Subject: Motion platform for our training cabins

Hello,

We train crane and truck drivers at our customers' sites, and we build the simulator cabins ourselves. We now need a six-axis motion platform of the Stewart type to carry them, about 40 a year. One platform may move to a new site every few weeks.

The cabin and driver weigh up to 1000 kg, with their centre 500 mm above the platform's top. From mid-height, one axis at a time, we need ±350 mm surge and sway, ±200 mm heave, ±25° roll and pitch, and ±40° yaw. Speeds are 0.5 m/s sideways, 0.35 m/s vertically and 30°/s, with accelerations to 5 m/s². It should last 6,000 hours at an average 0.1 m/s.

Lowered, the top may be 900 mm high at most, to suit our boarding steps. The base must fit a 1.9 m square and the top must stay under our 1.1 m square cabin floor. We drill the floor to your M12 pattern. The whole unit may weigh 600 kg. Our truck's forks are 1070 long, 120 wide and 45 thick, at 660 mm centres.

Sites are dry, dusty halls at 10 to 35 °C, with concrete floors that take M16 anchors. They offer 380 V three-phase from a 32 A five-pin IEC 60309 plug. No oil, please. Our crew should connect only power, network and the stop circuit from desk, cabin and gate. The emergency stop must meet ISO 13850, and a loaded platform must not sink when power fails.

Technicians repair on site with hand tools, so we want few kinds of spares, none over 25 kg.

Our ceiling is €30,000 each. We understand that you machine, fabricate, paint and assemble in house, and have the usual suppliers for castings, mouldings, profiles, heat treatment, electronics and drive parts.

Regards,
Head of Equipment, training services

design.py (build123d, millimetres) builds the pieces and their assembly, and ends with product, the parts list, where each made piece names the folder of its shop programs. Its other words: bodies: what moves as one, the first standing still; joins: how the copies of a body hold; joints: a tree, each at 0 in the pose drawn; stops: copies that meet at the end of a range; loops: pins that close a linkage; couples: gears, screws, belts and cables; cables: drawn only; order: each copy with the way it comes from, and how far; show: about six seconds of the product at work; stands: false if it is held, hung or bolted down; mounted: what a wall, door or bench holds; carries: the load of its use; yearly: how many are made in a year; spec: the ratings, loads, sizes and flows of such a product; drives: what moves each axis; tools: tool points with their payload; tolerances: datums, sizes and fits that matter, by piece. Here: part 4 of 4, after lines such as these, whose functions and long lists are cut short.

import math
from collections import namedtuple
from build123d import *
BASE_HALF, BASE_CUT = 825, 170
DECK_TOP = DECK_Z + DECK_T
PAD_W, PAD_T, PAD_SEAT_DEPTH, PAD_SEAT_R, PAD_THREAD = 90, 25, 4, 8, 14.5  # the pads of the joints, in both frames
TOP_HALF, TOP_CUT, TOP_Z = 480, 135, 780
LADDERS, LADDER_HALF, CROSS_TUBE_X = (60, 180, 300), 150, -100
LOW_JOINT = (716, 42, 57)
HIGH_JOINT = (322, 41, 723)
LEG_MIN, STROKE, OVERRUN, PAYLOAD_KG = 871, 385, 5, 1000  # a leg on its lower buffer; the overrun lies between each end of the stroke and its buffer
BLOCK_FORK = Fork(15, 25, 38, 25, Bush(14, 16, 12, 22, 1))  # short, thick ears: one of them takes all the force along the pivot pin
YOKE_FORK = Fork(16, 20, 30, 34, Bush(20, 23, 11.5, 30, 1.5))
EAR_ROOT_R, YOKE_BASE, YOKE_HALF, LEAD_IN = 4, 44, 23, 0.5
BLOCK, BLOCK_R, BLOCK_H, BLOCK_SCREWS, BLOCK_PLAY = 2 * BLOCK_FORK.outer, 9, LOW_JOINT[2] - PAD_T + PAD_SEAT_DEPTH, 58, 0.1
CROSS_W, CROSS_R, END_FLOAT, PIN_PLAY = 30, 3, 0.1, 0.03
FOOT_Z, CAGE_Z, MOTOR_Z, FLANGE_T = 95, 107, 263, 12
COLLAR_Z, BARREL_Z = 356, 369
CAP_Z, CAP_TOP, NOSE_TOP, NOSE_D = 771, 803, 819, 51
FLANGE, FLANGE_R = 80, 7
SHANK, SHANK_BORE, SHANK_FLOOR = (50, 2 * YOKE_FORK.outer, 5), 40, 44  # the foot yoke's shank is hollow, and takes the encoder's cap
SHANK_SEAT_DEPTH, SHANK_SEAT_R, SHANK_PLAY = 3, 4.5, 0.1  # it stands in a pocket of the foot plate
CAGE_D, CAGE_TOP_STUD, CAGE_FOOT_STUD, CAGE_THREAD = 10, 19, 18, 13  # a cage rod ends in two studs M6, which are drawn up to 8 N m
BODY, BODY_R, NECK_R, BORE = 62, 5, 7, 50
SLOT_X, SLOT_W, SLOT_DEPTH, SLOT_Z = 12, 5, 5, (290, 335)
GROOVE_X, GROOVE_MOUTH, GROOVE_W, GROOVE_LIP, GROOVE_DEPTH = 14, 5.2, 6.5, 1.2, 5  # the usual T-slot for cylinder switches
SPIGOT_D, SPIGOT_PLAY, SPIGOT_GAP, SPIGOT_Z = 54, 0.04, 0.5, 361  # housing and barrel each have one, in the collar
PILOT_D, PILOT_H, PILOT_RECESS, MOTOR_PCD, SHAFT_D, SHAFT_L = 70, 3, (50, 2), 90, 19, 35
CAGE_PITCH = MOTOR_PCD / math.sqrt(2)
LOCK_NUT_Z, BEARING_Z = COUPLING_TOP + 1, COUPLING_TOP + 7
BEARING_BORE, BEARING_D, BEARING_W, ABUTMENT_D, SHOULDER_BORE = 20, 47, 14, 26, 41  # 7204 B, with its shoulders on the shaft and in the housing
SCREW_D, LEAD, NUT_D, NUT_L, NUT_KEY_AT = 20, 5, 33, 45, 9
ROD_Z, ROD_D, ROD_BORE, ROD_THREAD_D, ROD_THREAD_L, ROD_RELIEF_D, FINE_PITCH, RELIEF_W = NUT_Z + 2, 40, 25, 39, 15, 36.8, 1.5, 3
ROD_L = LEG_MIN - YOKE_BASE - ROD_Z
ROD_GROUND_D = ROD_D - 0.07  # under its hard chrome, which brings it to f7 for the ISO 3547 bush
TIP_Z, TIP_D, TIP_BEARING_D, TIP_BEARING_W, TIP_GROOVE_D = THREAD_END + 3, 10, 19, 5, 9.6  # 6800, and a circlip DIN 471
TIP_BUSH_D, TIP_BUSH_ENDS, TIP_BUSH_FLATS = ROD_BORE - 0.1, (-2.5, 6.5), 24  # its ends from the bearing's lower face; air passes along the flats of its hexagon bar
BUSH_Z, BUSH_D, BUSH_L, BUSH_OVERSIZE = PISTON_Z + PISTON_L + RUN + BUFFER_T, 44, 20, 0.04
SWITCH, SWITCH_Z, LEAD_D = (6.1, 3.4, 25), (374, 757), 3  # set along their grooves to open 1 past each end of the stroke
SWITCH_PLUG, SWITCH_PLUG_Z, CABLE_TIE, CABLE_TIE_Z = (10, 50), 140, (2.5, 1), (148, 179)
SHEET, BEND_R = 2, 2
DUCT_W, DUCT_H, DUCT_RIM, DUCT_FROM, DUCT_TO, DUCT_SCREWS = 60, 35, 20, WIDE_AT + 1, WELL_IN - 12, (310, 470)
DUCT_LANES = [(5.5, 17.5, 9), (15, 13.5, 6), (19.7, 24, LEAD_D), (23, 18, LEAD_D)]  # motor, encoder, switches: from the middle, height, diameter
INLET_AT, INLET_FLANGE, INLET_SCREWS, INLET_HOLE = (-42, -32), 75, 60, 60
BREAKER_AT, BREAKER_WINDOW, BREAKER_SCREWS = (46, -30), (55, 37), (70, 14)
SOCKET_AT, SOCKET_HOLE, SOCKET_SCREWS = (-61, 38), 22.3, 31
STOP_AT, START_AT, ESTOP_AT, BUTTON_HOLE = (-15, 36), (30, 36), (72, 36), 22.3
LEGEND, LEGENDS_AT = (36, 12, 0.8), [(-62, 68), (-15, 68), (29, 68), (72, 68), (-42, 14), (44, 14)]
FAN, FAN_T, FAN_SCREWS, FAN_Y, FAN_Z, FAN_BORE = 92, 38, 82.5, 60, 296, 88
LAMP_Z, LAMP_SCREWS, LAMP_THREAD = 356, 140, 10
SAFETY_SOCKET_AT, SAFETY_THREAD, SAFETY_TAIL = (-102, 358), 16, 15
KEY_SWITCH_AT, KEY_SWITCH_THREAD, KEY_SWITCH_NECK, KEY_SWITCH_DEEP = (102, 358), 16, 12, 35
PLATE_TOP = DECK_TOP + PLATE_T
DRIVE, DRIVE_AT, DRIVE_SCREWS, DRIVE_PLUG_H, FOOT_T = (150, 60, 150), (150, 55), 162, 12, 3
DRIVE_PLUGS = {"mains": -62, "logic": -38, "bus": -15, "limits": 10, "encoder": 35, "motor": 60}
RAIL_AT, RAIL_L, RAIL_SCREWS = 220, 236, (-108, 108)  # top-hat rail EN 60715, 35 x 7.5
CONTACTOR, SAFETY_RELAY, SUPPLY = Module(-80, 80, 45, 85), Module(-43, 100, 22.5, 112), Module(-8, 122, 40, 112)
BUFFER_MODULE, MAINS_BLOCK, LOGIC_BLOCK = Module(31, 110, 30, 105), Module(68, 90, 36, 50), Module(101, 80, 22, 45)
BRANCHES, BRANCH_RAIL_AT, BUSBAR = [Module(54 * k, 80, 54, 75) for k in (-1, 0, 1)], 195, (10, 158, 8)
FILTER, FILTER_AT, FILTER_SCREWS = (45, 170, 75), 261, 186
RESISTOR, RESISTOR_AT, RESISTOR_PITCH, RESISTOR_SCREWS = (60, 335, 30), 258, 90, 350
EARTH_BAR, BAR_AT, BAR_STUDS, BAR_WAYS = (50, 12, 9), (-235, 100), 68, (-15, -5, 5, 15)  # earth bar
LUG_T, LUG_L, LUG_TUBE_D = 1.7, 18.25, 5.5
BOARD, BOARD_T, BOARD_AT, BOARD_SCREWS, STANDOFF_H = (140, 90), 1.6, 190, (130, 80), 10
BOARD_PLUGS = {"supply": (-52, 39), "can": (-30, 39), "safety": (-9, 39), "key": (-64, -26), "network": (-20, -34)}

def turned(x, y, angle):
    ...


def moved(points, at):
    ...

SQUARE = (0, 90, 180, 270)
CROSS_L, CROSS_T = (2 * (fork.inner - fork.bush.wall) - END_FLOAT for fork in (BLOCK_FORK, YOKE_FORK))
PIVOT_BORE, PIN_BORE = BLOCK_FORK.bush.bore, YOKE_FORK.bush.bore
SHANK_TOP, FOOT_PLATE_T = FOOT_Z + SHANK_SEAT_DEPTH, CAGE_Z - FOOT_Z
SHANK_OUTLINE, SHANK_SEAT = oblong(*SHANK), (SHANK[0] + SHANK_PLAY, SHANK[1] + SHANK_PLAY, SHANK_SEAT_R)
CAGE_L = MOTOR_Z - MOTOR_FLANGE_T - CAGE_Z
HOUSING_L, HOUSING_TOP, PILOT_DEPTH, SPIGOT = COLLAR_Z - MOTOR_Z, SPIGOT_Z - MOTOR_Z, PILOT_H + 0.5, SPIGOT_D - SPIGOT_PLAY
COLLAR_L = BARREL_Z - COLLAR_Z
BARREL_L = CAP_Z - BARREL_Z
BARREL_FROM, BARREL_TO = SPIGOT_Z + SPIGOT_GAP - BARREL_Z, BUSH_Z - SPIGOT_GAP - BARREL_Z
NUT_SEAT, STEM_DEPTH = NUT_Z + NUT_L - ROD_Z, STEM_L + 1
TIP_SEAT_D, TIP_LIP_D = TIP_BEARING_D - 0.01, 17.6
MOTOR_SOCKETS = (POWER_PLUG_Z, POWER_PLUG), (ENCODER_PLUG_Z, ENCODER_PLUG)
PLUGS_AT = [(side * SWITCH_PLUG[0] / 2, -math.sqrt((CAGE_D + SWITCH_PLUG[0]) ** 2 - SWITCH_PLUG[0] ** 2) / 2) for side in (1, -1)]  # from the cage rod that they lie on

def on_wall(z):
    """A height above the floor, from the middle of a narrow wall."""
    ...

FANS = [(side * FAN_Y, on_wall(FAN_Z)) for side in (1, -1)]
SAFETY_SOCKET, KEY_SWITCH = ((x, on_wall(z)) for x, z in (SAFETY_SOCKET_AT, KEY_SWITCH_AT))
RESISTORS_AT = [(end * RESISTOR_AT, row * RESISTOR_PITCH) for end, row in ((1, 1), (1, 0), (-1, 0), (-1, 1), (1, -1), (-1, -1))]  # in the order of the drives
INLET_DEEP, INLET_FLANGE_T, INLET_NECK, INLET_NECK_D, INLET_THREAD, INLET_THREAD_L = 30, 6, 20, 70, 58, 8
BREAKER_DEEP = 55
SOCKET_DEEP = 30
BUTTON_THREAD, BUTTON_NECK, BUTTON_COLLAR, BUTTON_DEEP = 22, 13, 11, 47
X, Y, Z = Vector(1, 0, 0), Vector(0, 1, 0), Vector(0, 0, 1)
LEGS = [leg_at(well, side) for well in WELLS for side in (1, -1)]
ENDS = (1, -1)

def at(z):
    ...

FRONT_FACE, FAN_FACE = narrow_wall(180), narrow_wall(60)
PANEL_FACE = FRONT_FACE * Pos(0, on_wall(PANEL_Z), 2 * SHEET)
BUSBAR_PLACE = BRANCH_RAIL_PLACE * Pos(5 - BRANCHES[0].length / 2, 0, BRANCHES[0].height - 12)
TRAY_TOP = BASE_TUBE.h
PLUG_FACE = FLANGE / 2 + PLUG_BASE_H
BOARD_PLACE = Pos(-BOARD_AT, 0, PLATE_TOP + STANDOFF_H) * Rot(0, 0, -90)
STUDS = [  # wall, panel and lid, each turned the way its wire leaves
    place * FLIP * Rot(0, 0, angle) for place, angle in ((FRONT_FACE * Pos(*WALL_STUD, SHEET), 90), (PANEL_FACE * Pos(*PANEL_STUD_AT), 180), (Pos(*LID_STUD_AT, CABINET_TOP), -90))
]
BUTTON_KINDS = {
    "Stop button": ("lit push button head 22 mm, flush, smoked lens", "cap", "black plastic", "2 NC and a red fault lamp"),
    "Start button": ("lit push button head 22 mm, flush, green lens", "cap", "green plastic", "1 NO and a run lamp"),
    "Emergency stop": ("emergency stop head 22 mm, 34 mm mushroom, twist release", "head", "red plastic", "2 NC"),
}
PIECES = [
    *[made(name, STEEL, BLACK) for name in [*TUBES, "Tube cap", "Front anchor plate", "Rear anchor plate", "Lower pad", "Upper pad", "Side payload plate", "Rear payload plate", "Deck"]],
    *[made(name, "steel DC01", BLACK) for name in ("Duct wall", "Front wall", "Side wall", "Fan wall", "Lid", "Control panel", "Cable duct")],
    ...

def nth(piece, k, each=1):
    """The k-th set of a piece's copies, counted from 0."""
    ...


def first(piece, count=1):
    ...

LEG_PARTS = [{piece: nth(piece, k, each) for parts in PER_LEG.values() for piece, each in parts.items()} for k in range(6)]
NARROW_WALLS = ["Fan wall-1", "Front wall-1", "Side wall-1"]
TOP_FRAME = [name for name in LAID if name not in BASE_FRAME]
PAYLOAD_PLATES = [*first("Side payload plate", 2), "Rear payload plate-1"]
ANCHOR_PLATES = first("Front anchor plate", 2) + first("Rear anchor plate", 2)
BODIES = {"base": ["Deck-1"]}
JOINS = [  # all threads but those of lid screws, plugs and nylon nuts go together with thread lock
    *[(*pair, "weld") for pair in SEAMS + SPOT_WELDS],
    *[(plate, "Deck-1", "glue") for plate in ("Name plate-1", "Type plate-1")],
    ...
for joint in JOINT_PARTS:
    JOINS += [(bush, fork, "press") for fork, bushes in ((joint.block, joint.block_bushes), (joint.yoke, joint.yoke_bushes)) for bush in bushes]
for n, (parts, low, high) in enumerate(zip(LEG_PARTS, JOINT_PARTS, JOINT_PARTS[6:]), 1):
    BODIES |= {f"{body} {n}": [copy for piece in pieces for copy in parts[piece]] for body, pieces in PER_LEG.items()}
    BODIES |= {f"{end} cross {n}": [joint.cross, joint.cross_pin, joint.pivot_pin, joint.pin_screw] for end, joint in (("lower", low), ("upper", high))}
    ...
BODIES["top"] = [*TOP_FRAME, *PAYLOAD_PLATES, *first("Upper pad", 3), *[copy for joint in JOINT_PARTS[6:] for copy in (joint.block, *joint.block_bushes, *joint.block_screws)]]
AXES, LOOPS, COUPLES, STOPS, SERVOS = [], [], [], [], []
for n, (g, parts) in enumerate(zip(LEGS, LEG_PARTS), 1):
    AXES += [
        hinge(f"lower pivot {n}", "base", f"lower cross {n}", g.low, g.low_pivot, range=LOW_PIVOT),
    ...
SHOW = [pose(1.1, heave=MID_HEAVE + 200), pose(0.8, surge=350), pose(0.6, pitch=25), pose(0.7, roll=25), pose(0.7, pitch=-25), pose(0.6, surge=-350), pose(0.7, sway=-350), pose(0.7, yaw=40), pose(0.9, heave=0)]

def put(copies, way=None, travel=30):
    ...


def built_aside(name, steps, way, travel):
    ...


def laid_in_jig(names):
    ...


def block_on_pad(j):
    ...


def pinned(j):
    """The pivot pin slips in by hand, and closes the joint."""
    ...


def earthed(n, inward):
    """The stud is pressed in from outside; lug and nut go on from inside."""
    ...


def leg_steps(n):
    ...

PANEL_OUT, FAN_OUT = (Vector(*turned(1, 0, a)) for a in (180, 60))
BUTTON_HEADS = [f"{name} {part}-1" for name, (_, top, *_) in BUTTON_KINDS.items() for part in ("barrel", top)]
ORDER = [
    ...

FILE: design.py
    *built_aside("cabinet", [
        put(first("Duct wall", 3)), *[put(wall, Vector(*turned(1, 0, a)), 20) for wall, a in zip(NARROW_WALLS, LADDERS)],
        put(first("Lid nut", 3), -Z, 5), put(first("Panel nut", 4), -PANEL_OUT, 5), *earthed(1, -PANEL_OUT),
        put(first("Fan", 2) + first("Fan impeller", 2) + ["Service lamp-1"], -FAN_OUT), put(first("Fan filter", 2) + ["Safety socket-1", "Recovery key switch-1"], FAN_OUT, 40),
        put(first("Fan screw", 8) + first("Lamp screw", 2), FAN_OUT, 60), put(first("Fan nut", 8) + ["Safety socket nut-1", "Key switch nut-1"], -FAN_OUT, 36),
    ], Z, 230),
    put(first("Duct grommet", 3), Z, 10), put(first("Cable duct", 3), Z, 40), put(first("Deck screw", 18), Z, 12),
    *built_aside("panel", [
        put("Control panel-1"), put(nth("Panel nut", 1, 4), -PANEL_OUT, 5), *earthed(2, -PANEL_OUT), put("Main breaker-1", -PANEL_OUT, 20),
        put(["Inlet flange-1", "Inlet shroud-1", "Network socket-1"], PANEL_OUT, 35), put(first("Inlet screw", 4) + first("Device screw", 6), PANEL_OUT, 15), put(first("Socket nut", 2), -PANEL_OUT, 8),
        put(BUTTON_HEADS, PANEL_OUT, 20), put([f"{name} contacts-1" for name in BUTTON_KINDS], -PANEL_OUT, 20), put(first("Legend plate", len(LEGENDS_AT)), PANEL_OUT, 5),
    ], PANEL_OUT, 65),
    put(first("Panel screw", 4), PANEL_OUT, 12), *built_aside("lid with stud", [put("Lid-1"), *earthed(3, -Z)], Z, 15), put(first("Lid screw", 3), Z, 15),
    *[step for j in range(6) for step in block_on_pad(j)],
    *[
        step
        for n, (g, parts) in enumerate(zip(LEGS, LEG_PARTS), 1)
        for step in (*built_aside(f"cylinder {n}", leg_steps(n), Z, 40), *pinned(n - 1), put(parts["Power plug"] + parts["Encoder plug"], g.low_pin, 10))
    ],
    # the top frame hangs from a hoist while the legs are pinned to it, one after another
    *built_aside("top frame", [*laid_in_jig(TOP_FRAME), put(first("Upper pad", 3) + PAYLOAD_PLATES, Z, 30), *[step for j in range(6, 12) for step in block_on_pad(j)]], Z, 45),
    *[step for j in range(6, 12) for step in pinned(j)],
]


# ================================================================ cables
def polar(angle, r, t, z):
    """r out along a direction, t to the left of it."""
    return Vector(*turned(r, t, angle), z)


def run(d, corners, body="base"):
    """Points and directions of a cable that goes straight from corner to corner, and bends at a little over three diameters."""
    ways = [(b - a).normalized() for a, b in zip(corners, corners[1:])]
    points = [(corners[0], ways[0])]
    for corner, before, after in zip(corners[1:], ways, ways[1:]):
        leg = CABLE_BEND * d * math.tan(math.radians(before.get_angle(after) / 2))
        points += [(corner - before * leg, before), (corner + after * leg, after)]
    return [(body, point, way) for point, way in [*points, (corners[-1], ways[-1])]]


def cable(kind, *corners, first_part=()):
    d, colour = kind
    return {"d": d, "finish": f"{colour} rubber", "through": [*first_part, *run(d, corners)]}


def raised(point, z):
    return Vector(point.X, point.Y, z)


def arch(kind, start, end, *between, z=None):
    """From one upright terminal over to another."""
    z = z or max(start.Z, end.Z) + CABLE_BEND * kind[0] + 2
    return cable(kind, start, raised(start, z), *[raised(p, z) for p in between], raised(end, z), end)


def drive_plug(k, plug, t=0):
    g = LEGS[k]
    return polar(g.well, DRIVE_AT[0] + DRIVE_PLUGS[plug], g.side * (DRIVE_AT[1] + t), PLATE_TOP + DRIVE[2] + DRIVE_PLUG_H)


def terminal(module, row, pole, poles=4):
    """row: -1 toward the middle of the cabinet, 1 toward its wall."""
    return polar(300, RAIL_AT + row * (module.length / 2 - 5), module.y + (pole - (poles - 1) / 2) * module.width / poles, PLATE_TOP + module.height - 12)


def behind_panel(place, depth, up=0):
    return (PANEL_FACE * Pos(place[0], place[1] + up, -depth)).position


def on_board(plug):
    return (BOARD_PLACE * Pos(*BOARD_PLUGS[plug], BOARD_T)).position


CABLE_BEND = 3.2
MOTOR_CABLE, ENCODER_CABLE, SWITCH_LEAD = ((d, colour) for (_, _, d), colour in zip(DUCT_LANES, ("#f0642d", "#4fae3a", "black")))
MAINS_CABLE, SUPPLY_CABLE, LOGIC_CABLE, SIGNAL_CABLE, BUS_CABLE, EARTH_WIRE = (10, "black"), (6, "black"), (5, "blue"), (4, "grey"), (5, "purple"), (4.5, "#b5c922")
BRANCH_CABLE, RESISTOR_CABLE = (8, "black"), (6, "white")


def leg_cables(k):
    """They hang in a loop between the two legs of a pair, pass the duct and rise between the pair's drives."""
    g, body = LEGS[k], f"barrel {k + 1}"

    def on_leg(*corners):
        return [(g.barrel * Pos(g.side * x, y, z)).position for x, y, z in corners]

    def to_drive(kind, from_leg, lane, plug, plug_t, r=0):
        end, t, z = drive_plug(k, plug, plug_t) + polar(g.well, r, 0, 0), g.side * lane[0], DECK_TOP + lane[1]
        riser = polar(g.well, DRIVE_AT[0] + DRIVE_PLUGS[plug] + r, t, z)
        top = end.Z + CABLE_BEND * kind[0] + 2
        return cable(kind, polar(g.well, DUCT_TO, t, z), riser, raised(riser, top), raised(end, top), end, first_part=run(kind[0], from_leg, body))

    def switch_leads(from_switch, plug, lane, plug_t, r):
        """From a switch down to its plug on the cage rod, and from there to the drive."""
        (x, y), top = moved([turned(*plug, 45)], (CAGE_PITCH / 2, -CAGE_PITCH / 2))[0], SWITCH_PLUG_Z + SWITCH_PLUG[1]
        lead = on_leg(*from_switch, (x - 4, outside, MOTOR_Z - 16), (x, y, top + 10), (x, y, top))
        return [
            {"d": LEAD_D, "finish": "black rubber", "through": run(LEAD_D, lead, body)},
            to_drive(SWITCH_LEAD, on_leg((x, y, SWITCH_PLUG_Z), (x, y, SWITCH_PLUG_Z - 18), (x, y - 11, SWITCH_PLUG_Z - 26)), lane, "limits", plug_t, r),
        ]

    def sleeved(one):
        span = sum(name == body for name, *_ in one["through"])
        return [one, {"d": one["d"] + 1, "finish": "black rubber", "through": one["through"][span - 2 : span + 1]}]

    (power_y, power_z), (encoder_y, encoder_z) = ((PLUG_FACE + rise, z - reach) for z, (_, rise, reach) in MOTOR_SOCKETS)
    groove, outside, low_switch = GROOVE_DEPTH - 2 - BODY / 2, -FLANGE / 2 - 6, SWITCH_Z[0] + 10
    return [
        *sleeved(to_drive(MOTOR_CABLE, on_leg((0, power_y, power_z), (0, power_y, 120), (43, 70, 80), (53, -2, 80)), DUCT_LANES[0], "motor", 12)),
        *sleeved(to_drive(ENCODER_CABLE, on_leg((0, encoder_y, encoder_z), (0, encoder_y, 35), (46, 57, 38), (48, -3, 50)), DUCT_LANES[1], "encoder", 4)),
        *switch_leads([(GROOVE_X, -BODY / 2, low_switch), (GROOVE_X, outside, low_switch), (GROOVE_X, outside, SLOT_Z[0])], PLUGS_AT[0], DUCT_LANES[2], -8, 3),
        *switch_leads([(-GROOVE_X, groove, SWITCH_Z[1]), (-GROOVE_X, groove, BARREL_Z + 40), (-GROOVE_X, outside, BARREL_Z), (-GROOVE_X, outside, SLOT_Z[0])], PLUGS_AT[1], DUCT_LANES[3], 8, -3),
    ]


def resistor_cable(k):
    """From the inner end of a drive, down through the air outlet, to its resistor."""
    g, (x, y), z = LEGS[k], RESISTORS_AT[k], TRAY_TOP + 20
    start, lane = polar(g.well, DRIVE_AT[0] - DRIVE[0] / 2, g.side * 35, 235), polar(g.well + 30 * g.side, 14, 0, 235)
    end = Vector(x - math.copysign(RESISTOR[1] / 2, x), y, z)
    return cable(RESISTOR_CABLE, start, lane, raised(lane, z), end - X * math.copysign(28, x), end)


def chain(kind, plug, drives):
    """From each drive to the next; a plug has a way in and a way out."""
    return [arch(kind, drive_plug(a, plug, t), drive_plug(b, plug, t)) for a, b in zip(drives, drives[1:]) for t in [-12 if LEGS[a].well == LEGS[b].well else 12]]


JACK = on_board("network") + Z * 6
FROM_RAIL, FROM_BOARD, PAIRS = (1, 0, 3, 2, 5, 4), (5, 4, 1, 0, 3, 2), ((0, 1), (4, 5), (3, 2))
INLET_BACK, BREAKER_IN, BREAKER_OUT = behind_panel(INLET_AT, INLET_DEEP), *(behind_panel(BREAKER_AT, SHEET + BREAKER_DEEP, up) for up in (-14, 18))
FILTER_IN, FILTER_OUT = (polar(60, FILTER_AT, side * FILTER[1] / 2, PLATE_TOP + 45) for side in ENDS)
FILTER_TURNS = [polar(60, FILTER_AT, side * 135, FILTER_IN.Z) for side in ENDS]  # into the aisles between the drives and the duct walls
BUSBAR_FEED, SAFETY_BACK = (BUSBAR_PLACE * at(BUSBAR[2])).position, (FAN_FACE * Pos(*SAFETY_SOCKET, SHEET - SAFETY_TAIL)).position
KEY_BACK = (FAN_FACE * Pos(*KEY_SWITCH, SHEET - KEY_SWITCH_DEEP)).position
CONTACTOR_IN = terminal(CONTACTOR, -1, 1)
FAN_BACKS = [(FAN_FACE * Pos(x, y + FAN / 2 - 1, -FAN_T)).position for x, y in FANS]
LAMP_BACK = (FAN_FACE * Pos(0, on_wall(LAMP_Z), -14)).position


def to_the_middle(kind, start, z, t, *onward):
    """Up from a terminal on the rail, and in through the gap between two drives."""
    return cable(kind, start, raised(start, z), polar(300, 135, t, z), polar(300, 30, t, z), *onward)


def to_the_bar(way, *corners):
    """An earth wire that comes down into a terminal of the bar."""
    end = Vector(BAR_AT[0] + BAR_WAYS[way], BAR_AT[1], PLATE_TOP + EARTH_BAR[2])
    return cable(EARTH_WIRE, *corners, raised(end, corners[-1].Z), end)


def from_lug(stud, straight):
    return [(stud * Pos(LUG_L + length, 0, SHEET + LUG_TUBE_D / 2)).position for length in (0, straight)]


LID_WIRE = from_lug(STUDS[2], 44)
CABLES = [
    *[one for k in range(6) for one in leg_cables(k)],
    cable(MAINS_CABLE, INLET_BACK, INLET_BACK + X * 65, BREAKER_IN + X * 38, BREAKER_IN),
    cable(MAINS_CABLE, BREAKER_OUT, BREAKER_OUT + X * 40, Vector(BREAKER_OUT.X + 40, 170, BREAKER_OUT.Z), FILTER_TURNS[0], FILTER_IN),
    cable(MAINS_CABLE, FILTER_OUT, FILTER_TURNS[1], Vector(248, 70, FILTER_OUT.Z), Vector(248, 70, 345), Vector(248, -140, 345), raised(CONTACTOR_IN, 345), CONTACTOR_IN),
    arch(MAINS_CABLE, terminal(CONTACTOR, 1, 1), terminal(MAINS_BLOCK, 1, 2, 5), z=325),
    to_the_middle(MAINS_CABLE, terminal(MAINS_BLOCK, -1, 2, 5), 278, 0, polar(60, 40, 0, 278), raised(BUSBAR_FEED, 278), BUSBAR_FEED),
    *[arch(BRANCH_CABLE, polar(60, BRANCH_RAIL_AT + branch.length / 2 - 5, branch.y, PLATE_TOP + branch.height - 12), drive_plug(a, "mains", 12)) for branch, (a, _) in zip(BRANCHES, PAIRS)],
    *[one for pair in PAIRS for one in chain(BRANCH_CABLE, "mains", pair)],
    *[resistor_cable(k) for k in range(6)],
    to_the_bar(0, *from_lug(STUDS[0], 22)),
    to_the_bar(1, *[behind_panel((INLET_AT[0] - 12, INLET_AT[1] - 12), INLET_DEEP + depth) for depth in (0, 27)]),
    to_the_bar(2, *from_lug(STUDS[1], 18)),
    to_the_bar(3, *LID_WIRE, raised(LID_WIRE[1], 260), raised(LID_WIRE[1] + X * 30, 260), raised(LID_WIRE[1] + X * 30, 330)),  # a loop lets the lid lift off
    arch(SUPPLY_CABLE, terminal(CONTACTOR, -1, 3), terminal(SUPPLY, -1, 1), *[polar(300, 226, t, 0) for t in (-63, -13)], z=300),
    arch(LOGIC_CABLE, terminal(SUPPLY, 1, 1), terminal(BUFFER_MODULE, 1, 2)),
    arch(LOGIC_CABLE, terminal(BUFFER_MODULE, 1, 3), terminal(LOGIC_BLOCK, 1, 0), polar(300, 245, MAINS_BLOCK.y, 0)),
    arch(LOGIC_CABLE, terminal(LOGIC_BLOCK, -1, 3), drive_plug(FROM_RAIL[0], "logic", 14), z=357),
    *chain(LOGIC_CABLE, "logic", FROM_RAIL),
    arch(SIGNAL_CABLE, terminal(LOGIC_BLOCK, 1, 2), terminal(SAFETY_RELAY, 1, 3), polar(300, 230, MAINS_BLOCK.y, 0), z=305),
    arch(SIGNAL_CABLE, terminal(SAFETY_RELAY, 1, 1), terminal(CONTACTOR, 1, 2)),
    arch(SIGNAL_CABLE, terminal(SAFETY_RELAY, -1, 3), drive_plug(FROM_RAIL[0], "logic", 4), z=353.5),
    to_the_middle(LOGIC_CABLE, terminal(LOGIC_BLOCK, -1, 1), 300, 14, polar(180, 120, 0, 300), raised(on_board("supply"), 300), on_board("supply")),
    to_the_middle(SIGNAL_CABLE, terminal(SAFETY_RELAY, -1, 0), 310, -14, polar(180, 120, -8, 310), raised(on_board("safety"), 310), on_board("safety")),
    *[
        to_the_middle(SIGNAL_CABLE, terminal(SAFETY_RELAY, -1, 1 + k), 318 + 5 * k, -6, polar(180, 135, 8, 318 + 5 * k), behind_panel(place, BUTTON_DEEP + 35), behind_panel(place, BUTTON_DEEP))
        for k, place in enumerate((ESTOP_AT, START_AT))
    ],
    cable(SIGNAL_CABLE, SAFETY_BACK, SAFETY_BACK - FAN_OUT * 70, raised(terminal(SAFETY_RELAY, 1, 2), SAFETY_BACK.Z + 12), terminal(SAFETY_RELAY, 1, 2)),
    cable(SIGNAL_CABLE, KEY_BACK, KEY_BACK - FAN_OUT * 40, raised(on_board("key"), KEY_BACK.Z), on_board("key")),
    cable(SIGNAL_CABLE, *[behind_panel(place, BUTTON_DEEP + depth, -12) for place, depth in ((START_AT, 0), (START_AT, 16), (STOP_AT, 16), (STOP_AT, 0))]),
    to_the_middle(SIGNAL_CABLE, terminal(LOGIC_BLOCK, -1, 0), 292, 7, polar(60, 135, 0, 292), LAMP_BACK - FAN_OUT * 55, LAMP_BACK),
    *[cable(SIGNAL_CABLE, start, start - FAN_OUT * 44, end - FAN_OUT * 20, end) for start, end in zip((LAMP_BACK + polar(60, 0, t, 0) for t in (15, -15)), FAN_BACKS)],
    arch(BUS_CABLE, on_board("can"), drive_plug(FROM_BOARD[0], "bus", 12)),
    *chain(BUS_CABLE, "bus", FROM_BOARD),
    cable(BUS_CABLE, behind_panel(SOCKET_AT, SOCKET_DEEP), behind_panel(SOCKET_AT, SOCKET_DEEP + 35), polar(180, 275, -85, JACK.Z), JACK - X * 50, JACK),
]


def toleranced(datums, seats, faces=(), position=0.04):
    """seats: a point on each round face that fits, and its fit; faces: a point on each flat one that locates, and how far it may stray."""
    return {
        "general": "ISO 2768-mK",
        "datums": datums,
        "features": [{"at": point, "size": fit, "position": position, "ra": 0.8} for point, fit in seats] + [{"at": point, "place": stray} for point, stray in faces],
    }


def fork_fits(fork):
    """Both bush seats, and the faces that the bushes' flanges lie on."""
    return [((fork.bush.outside / 2, side * (fork.inner + fork.outer) / 2, 0), "H7") for side in ENDS], [((0, side * fork.inner, fork.throat / 2), 0.02) for side in ENDS]


def pad_fits(joint):
    z, half = PAD_T - PAD_SEAT_DEPTH / 2, (BLOCK + BLOCK_PLAY) / 2
    return toleranced([(0, joint[1], PAD_T - PAD_SEAT_DEPTH)], [], [((x, side * joint[1] + y, z), 0.025) for side in ENDS for x, y in (turned(half, 0, a) for a in SQUARE)])


def side_faces(size, z, stray):
    return [(point, stray) for side in ENDS for point in ((side * size[0] / 2, 0, z), (0, side * size[1] / 2, z))]


(BLOCK_SEATS, BLOCK_FACES), (YOKE_SEATS, YOKE_FACES) = fork_fits(BLOCK_FORK), fork_fits(YOKE_FORK)
TOLERANCES = {
    "Bearing housing": toleranced(
        [(FLANGE / 2 - 3, 0, 0), (PILOT_D / 2, 0, PILOT_H / 2)],
        [((PILOT_D / 2, 0, PILOT_H / 2), "H7"), ((BEARING_D / 2, 0, BEARING_Z + BEARING_W - MOTOR_Z), "H7"), ((SPIGOT / 2, 0, (HOUSING_L + HOUSING_TOP) / 2), "h7")],
    ),
    "Collar": toleranced([(BODY / 2 - 1, 0, 0)], [((SPIGOT_D / 2, 0, COLLAR_L / 2), "H7")]),
    "Barrel": toleranced([(BODY / 2 - 1, 0, 0), (BORE / 2, 0, BARREL_L / 2)], [((BORE / 2, 0, BARREL_L / 2), "H8"), *[((SPIGOT / 2, 0, z), "h7") for z in (BARREL_FROM / 2, (BARREL_L + BARREL_TO) / 2)]], position=0.08),
    "Front cap": toleranced([(BODY / 2 - 1, 0, 0), (SPIGOT_D / 2, 0, (BUSH_Z - CAP_Z) / 2)], [((SPIGOT_D / 2, 0, (BUSH_Z - CAP_Z) / 2), "H7"), ((BUSH_D / 2, 0, BUSH_Z + BUSH_L / 2 - CAP_Z), "H7")]),
    "Rod": toleranced([(-ROD_GROUND_D / 2, 0, ROD_L / 2)], [((-ROD_GROUND_D / 2, 0, ROD_L / 2), "h6"), ((-NUT_D / 2, 0, NUT_SEAT / 2), "H7"), ((ROD_BORE / 2, 0, ROD_L / 3), "H9")]),
    "Tip bush": toleranced([(TIP_SEAT_D / 2, 0, TIP_BEARING_W / 2)], [((TIP_SEAT_D / 2, 0, TIP_BEARING_W / 2), "H6"), ((TIP_BUSH_D / 2, 0, TIP_BEARING_W / 2), "h8")]),
    "Cage rod": toleranced([(CAGE_D / 2 - 1, 0, 0)], [], [((CAGE_D / 2 - 1, 0, CAGE_L), 0.02)]),
    "Foot yoke": toleranced([(0, YOKE_FORK.outer - 3, SHANK_TOP)], YOKE_SEATS, YOKE_FACES + side_faces(SHANK, SHANK_TOP - SHANK_SEAT_DEPTH / 2, 0.02)),
    "Foot plate": toleranced([(0, YOKE_FORK.outer - 3, SHANK_SEAT_DEPTH)], [], [((FLANGE / 2 - 3, 0, FOOT_PLATE_T), 0.05), *side_faces(SHANK_SEAT, SHANK_SEAT_DEPTH / 2, 0.025)]),
    "Rod yoke": toleranced([(0, YOKE_FORK.outer - 3, YOKE_BASE)], YOKE_SEATS, YOKE_FACES),
    "Bearing block": toleranced([(0, BLOCK_FORK.outer - 5, BLOCK_H)], BLOCK_SEATS, BLOCK_FACES + side_faces((BLOCK, BLOCK), BLOCK_H - PAD_SEAT_DEPTH / 2, 0.02)),
    "Cross": toleranced(
        [(0, CROSS_T / 2, CROSS_L / 3)],
        [((PIN_BORE / 2, CROSS_T / 3, 0), "H7"), *[((PIVOT_BORE / 2, 0, side * CROSS_L / 3), "H7") for side in ENDS]],
        [((0, -CROSS_T / 2, CROSS_L / 3), 0.02), *[((0, CROSS_T / 3, side * CROSS_L / 2), 0.02) for side in ENDS]],
    ),
    "Cross pin": toleranced([((PIN_BORE - PIN_PLAY) / 2, 0, PIN_BORE)], [(((PIN_BORE - PIN_PLAY) / 2, 0, PIN_BORE), "h6"), ((PIVOT_BORE / 2, 0, 0), "H7")]),
    "Pivot pin": toleranced([((PIVOT_BORE - PIN_PLAY) / 2, 0, PIVOT_BORE)], [(((PIVOT_BORE - PIN_PLAY) / 2, 0, side * PIVOT_BORE), "h6") for side in ENDS]),
    "Lower pad": pad_fits(LOW_JOINT),
    "Upper pad": pad_fits(HIGH_JOINT),
}

product = {
    "name": "Six-axis Stewart motion platform",
    "yearly": 40,
    "pieces": {name: told for piece in PIECES for name, told in piece.items()},
    "bodies": BODIES,
    "joins": JOINS,
    "joints": AXES,
    "loops": LOOPS,
    "couples": COUPLES,
    "stops": STOPS,
    "drives": SERVOS,
    "tools": [{"on": "Spine-1", "at": [0, 0, TOP_Z], "payload_kg": PAYLOAD_KG}],
    "stands": False,
    "mounted": ANCHOR_PLATES,  # an M16 anchor holds each to the floor, against the payload's overturning moment
    "carries": [{"on": PAYLOAD_PLATES, "newtons": 9.81 * PAYLOAD_KG}],

    # Supply: 380 V three-phase, by the 32 A inlet, the 25 A main breaker, filter, contactor, mains terminals and busbar to three 16 A branch breakers.
    # Each of these feeds the two drives of one well by 2.5 mm2; ahead of them the cores are 4 mm2. Each bundle of cores is drawn as one cable
    # Braking: each drive has its own DC link, chopper and 500 W resistor under the deck (white cable, with a pair for the thermal switch); full heave gives each 230 W.
    # Earth: the inlet's earth pin, the cabinet, the panel and the lid each have a 6 mm2 wire to the earth bar, which is bolted to deck and mounting plate;
    # the legs and resistors are earthed by their cables. The lid opens by hand, and all terminals under it are finger-safe.
    # Air: the two fans blow it in through filters, along the drives' fins, down through the cabinet's floor, and out over the resistors.
    # Logic: 24 V, 10 A, from the power supply (fed ahead of the contactor) by the backup module and the fused logic terminals:
    # drive logic 6 x 0.4 A, brakes 6 x 0.7 A, control board 0.3 A, safety relay and contactor coil 0.5 A, fans 2 x 0.4 A, lamp 0.13 A.
    # Leg n: drive n feeds the motor (6 A, 18 A peak) and releases its brake by the orange cable (4 x 1 + 2 x 0.5 mm2), reads the encoder
    # by the green cable, and reads the two limit switches by the thin leads, which part at plugs on the leg.
    # Stop: each of the safety relay's two channels runs through a contact of the emergency stop,
    # and out at the safety socket, to the stops and gate switches of desk, cabin and fence; the socket also takes a reset button. Every stop opens both channels,
    # so the start button re-arms the relay. It halts all drives; its delayed contacts then open their safe torque off (in the logic cable) and drop the contactor, and the brakes close.
    # Watch. Each reads the six strokes, the other processor, and the loop of the resistors' thermal switches
    # and the drives' ready contacts, which need only the logic supply (by the logic cable). One that finds a fault opens its relay, and the other follows it.
    # Recovery: with the key switch at the cabinet's back turned on, both close their relays outside the working space too, but only for moves back into it at up to 20 mm/s.
    # Control: the board commands the drives over CANopen, with 120 ohm at each end; its network port goes to the socket in the panel.
    "cables": CABLES,
    "tolerances": TOLERANCES,
    "order": ORDER,
    "show": SHOW,
    "spec": {"size": [2 * BASE_HALF, 2 * BASE_HALF, TOP_Z], "grams": 460000, "volts": 380, "watts": 12000},
}
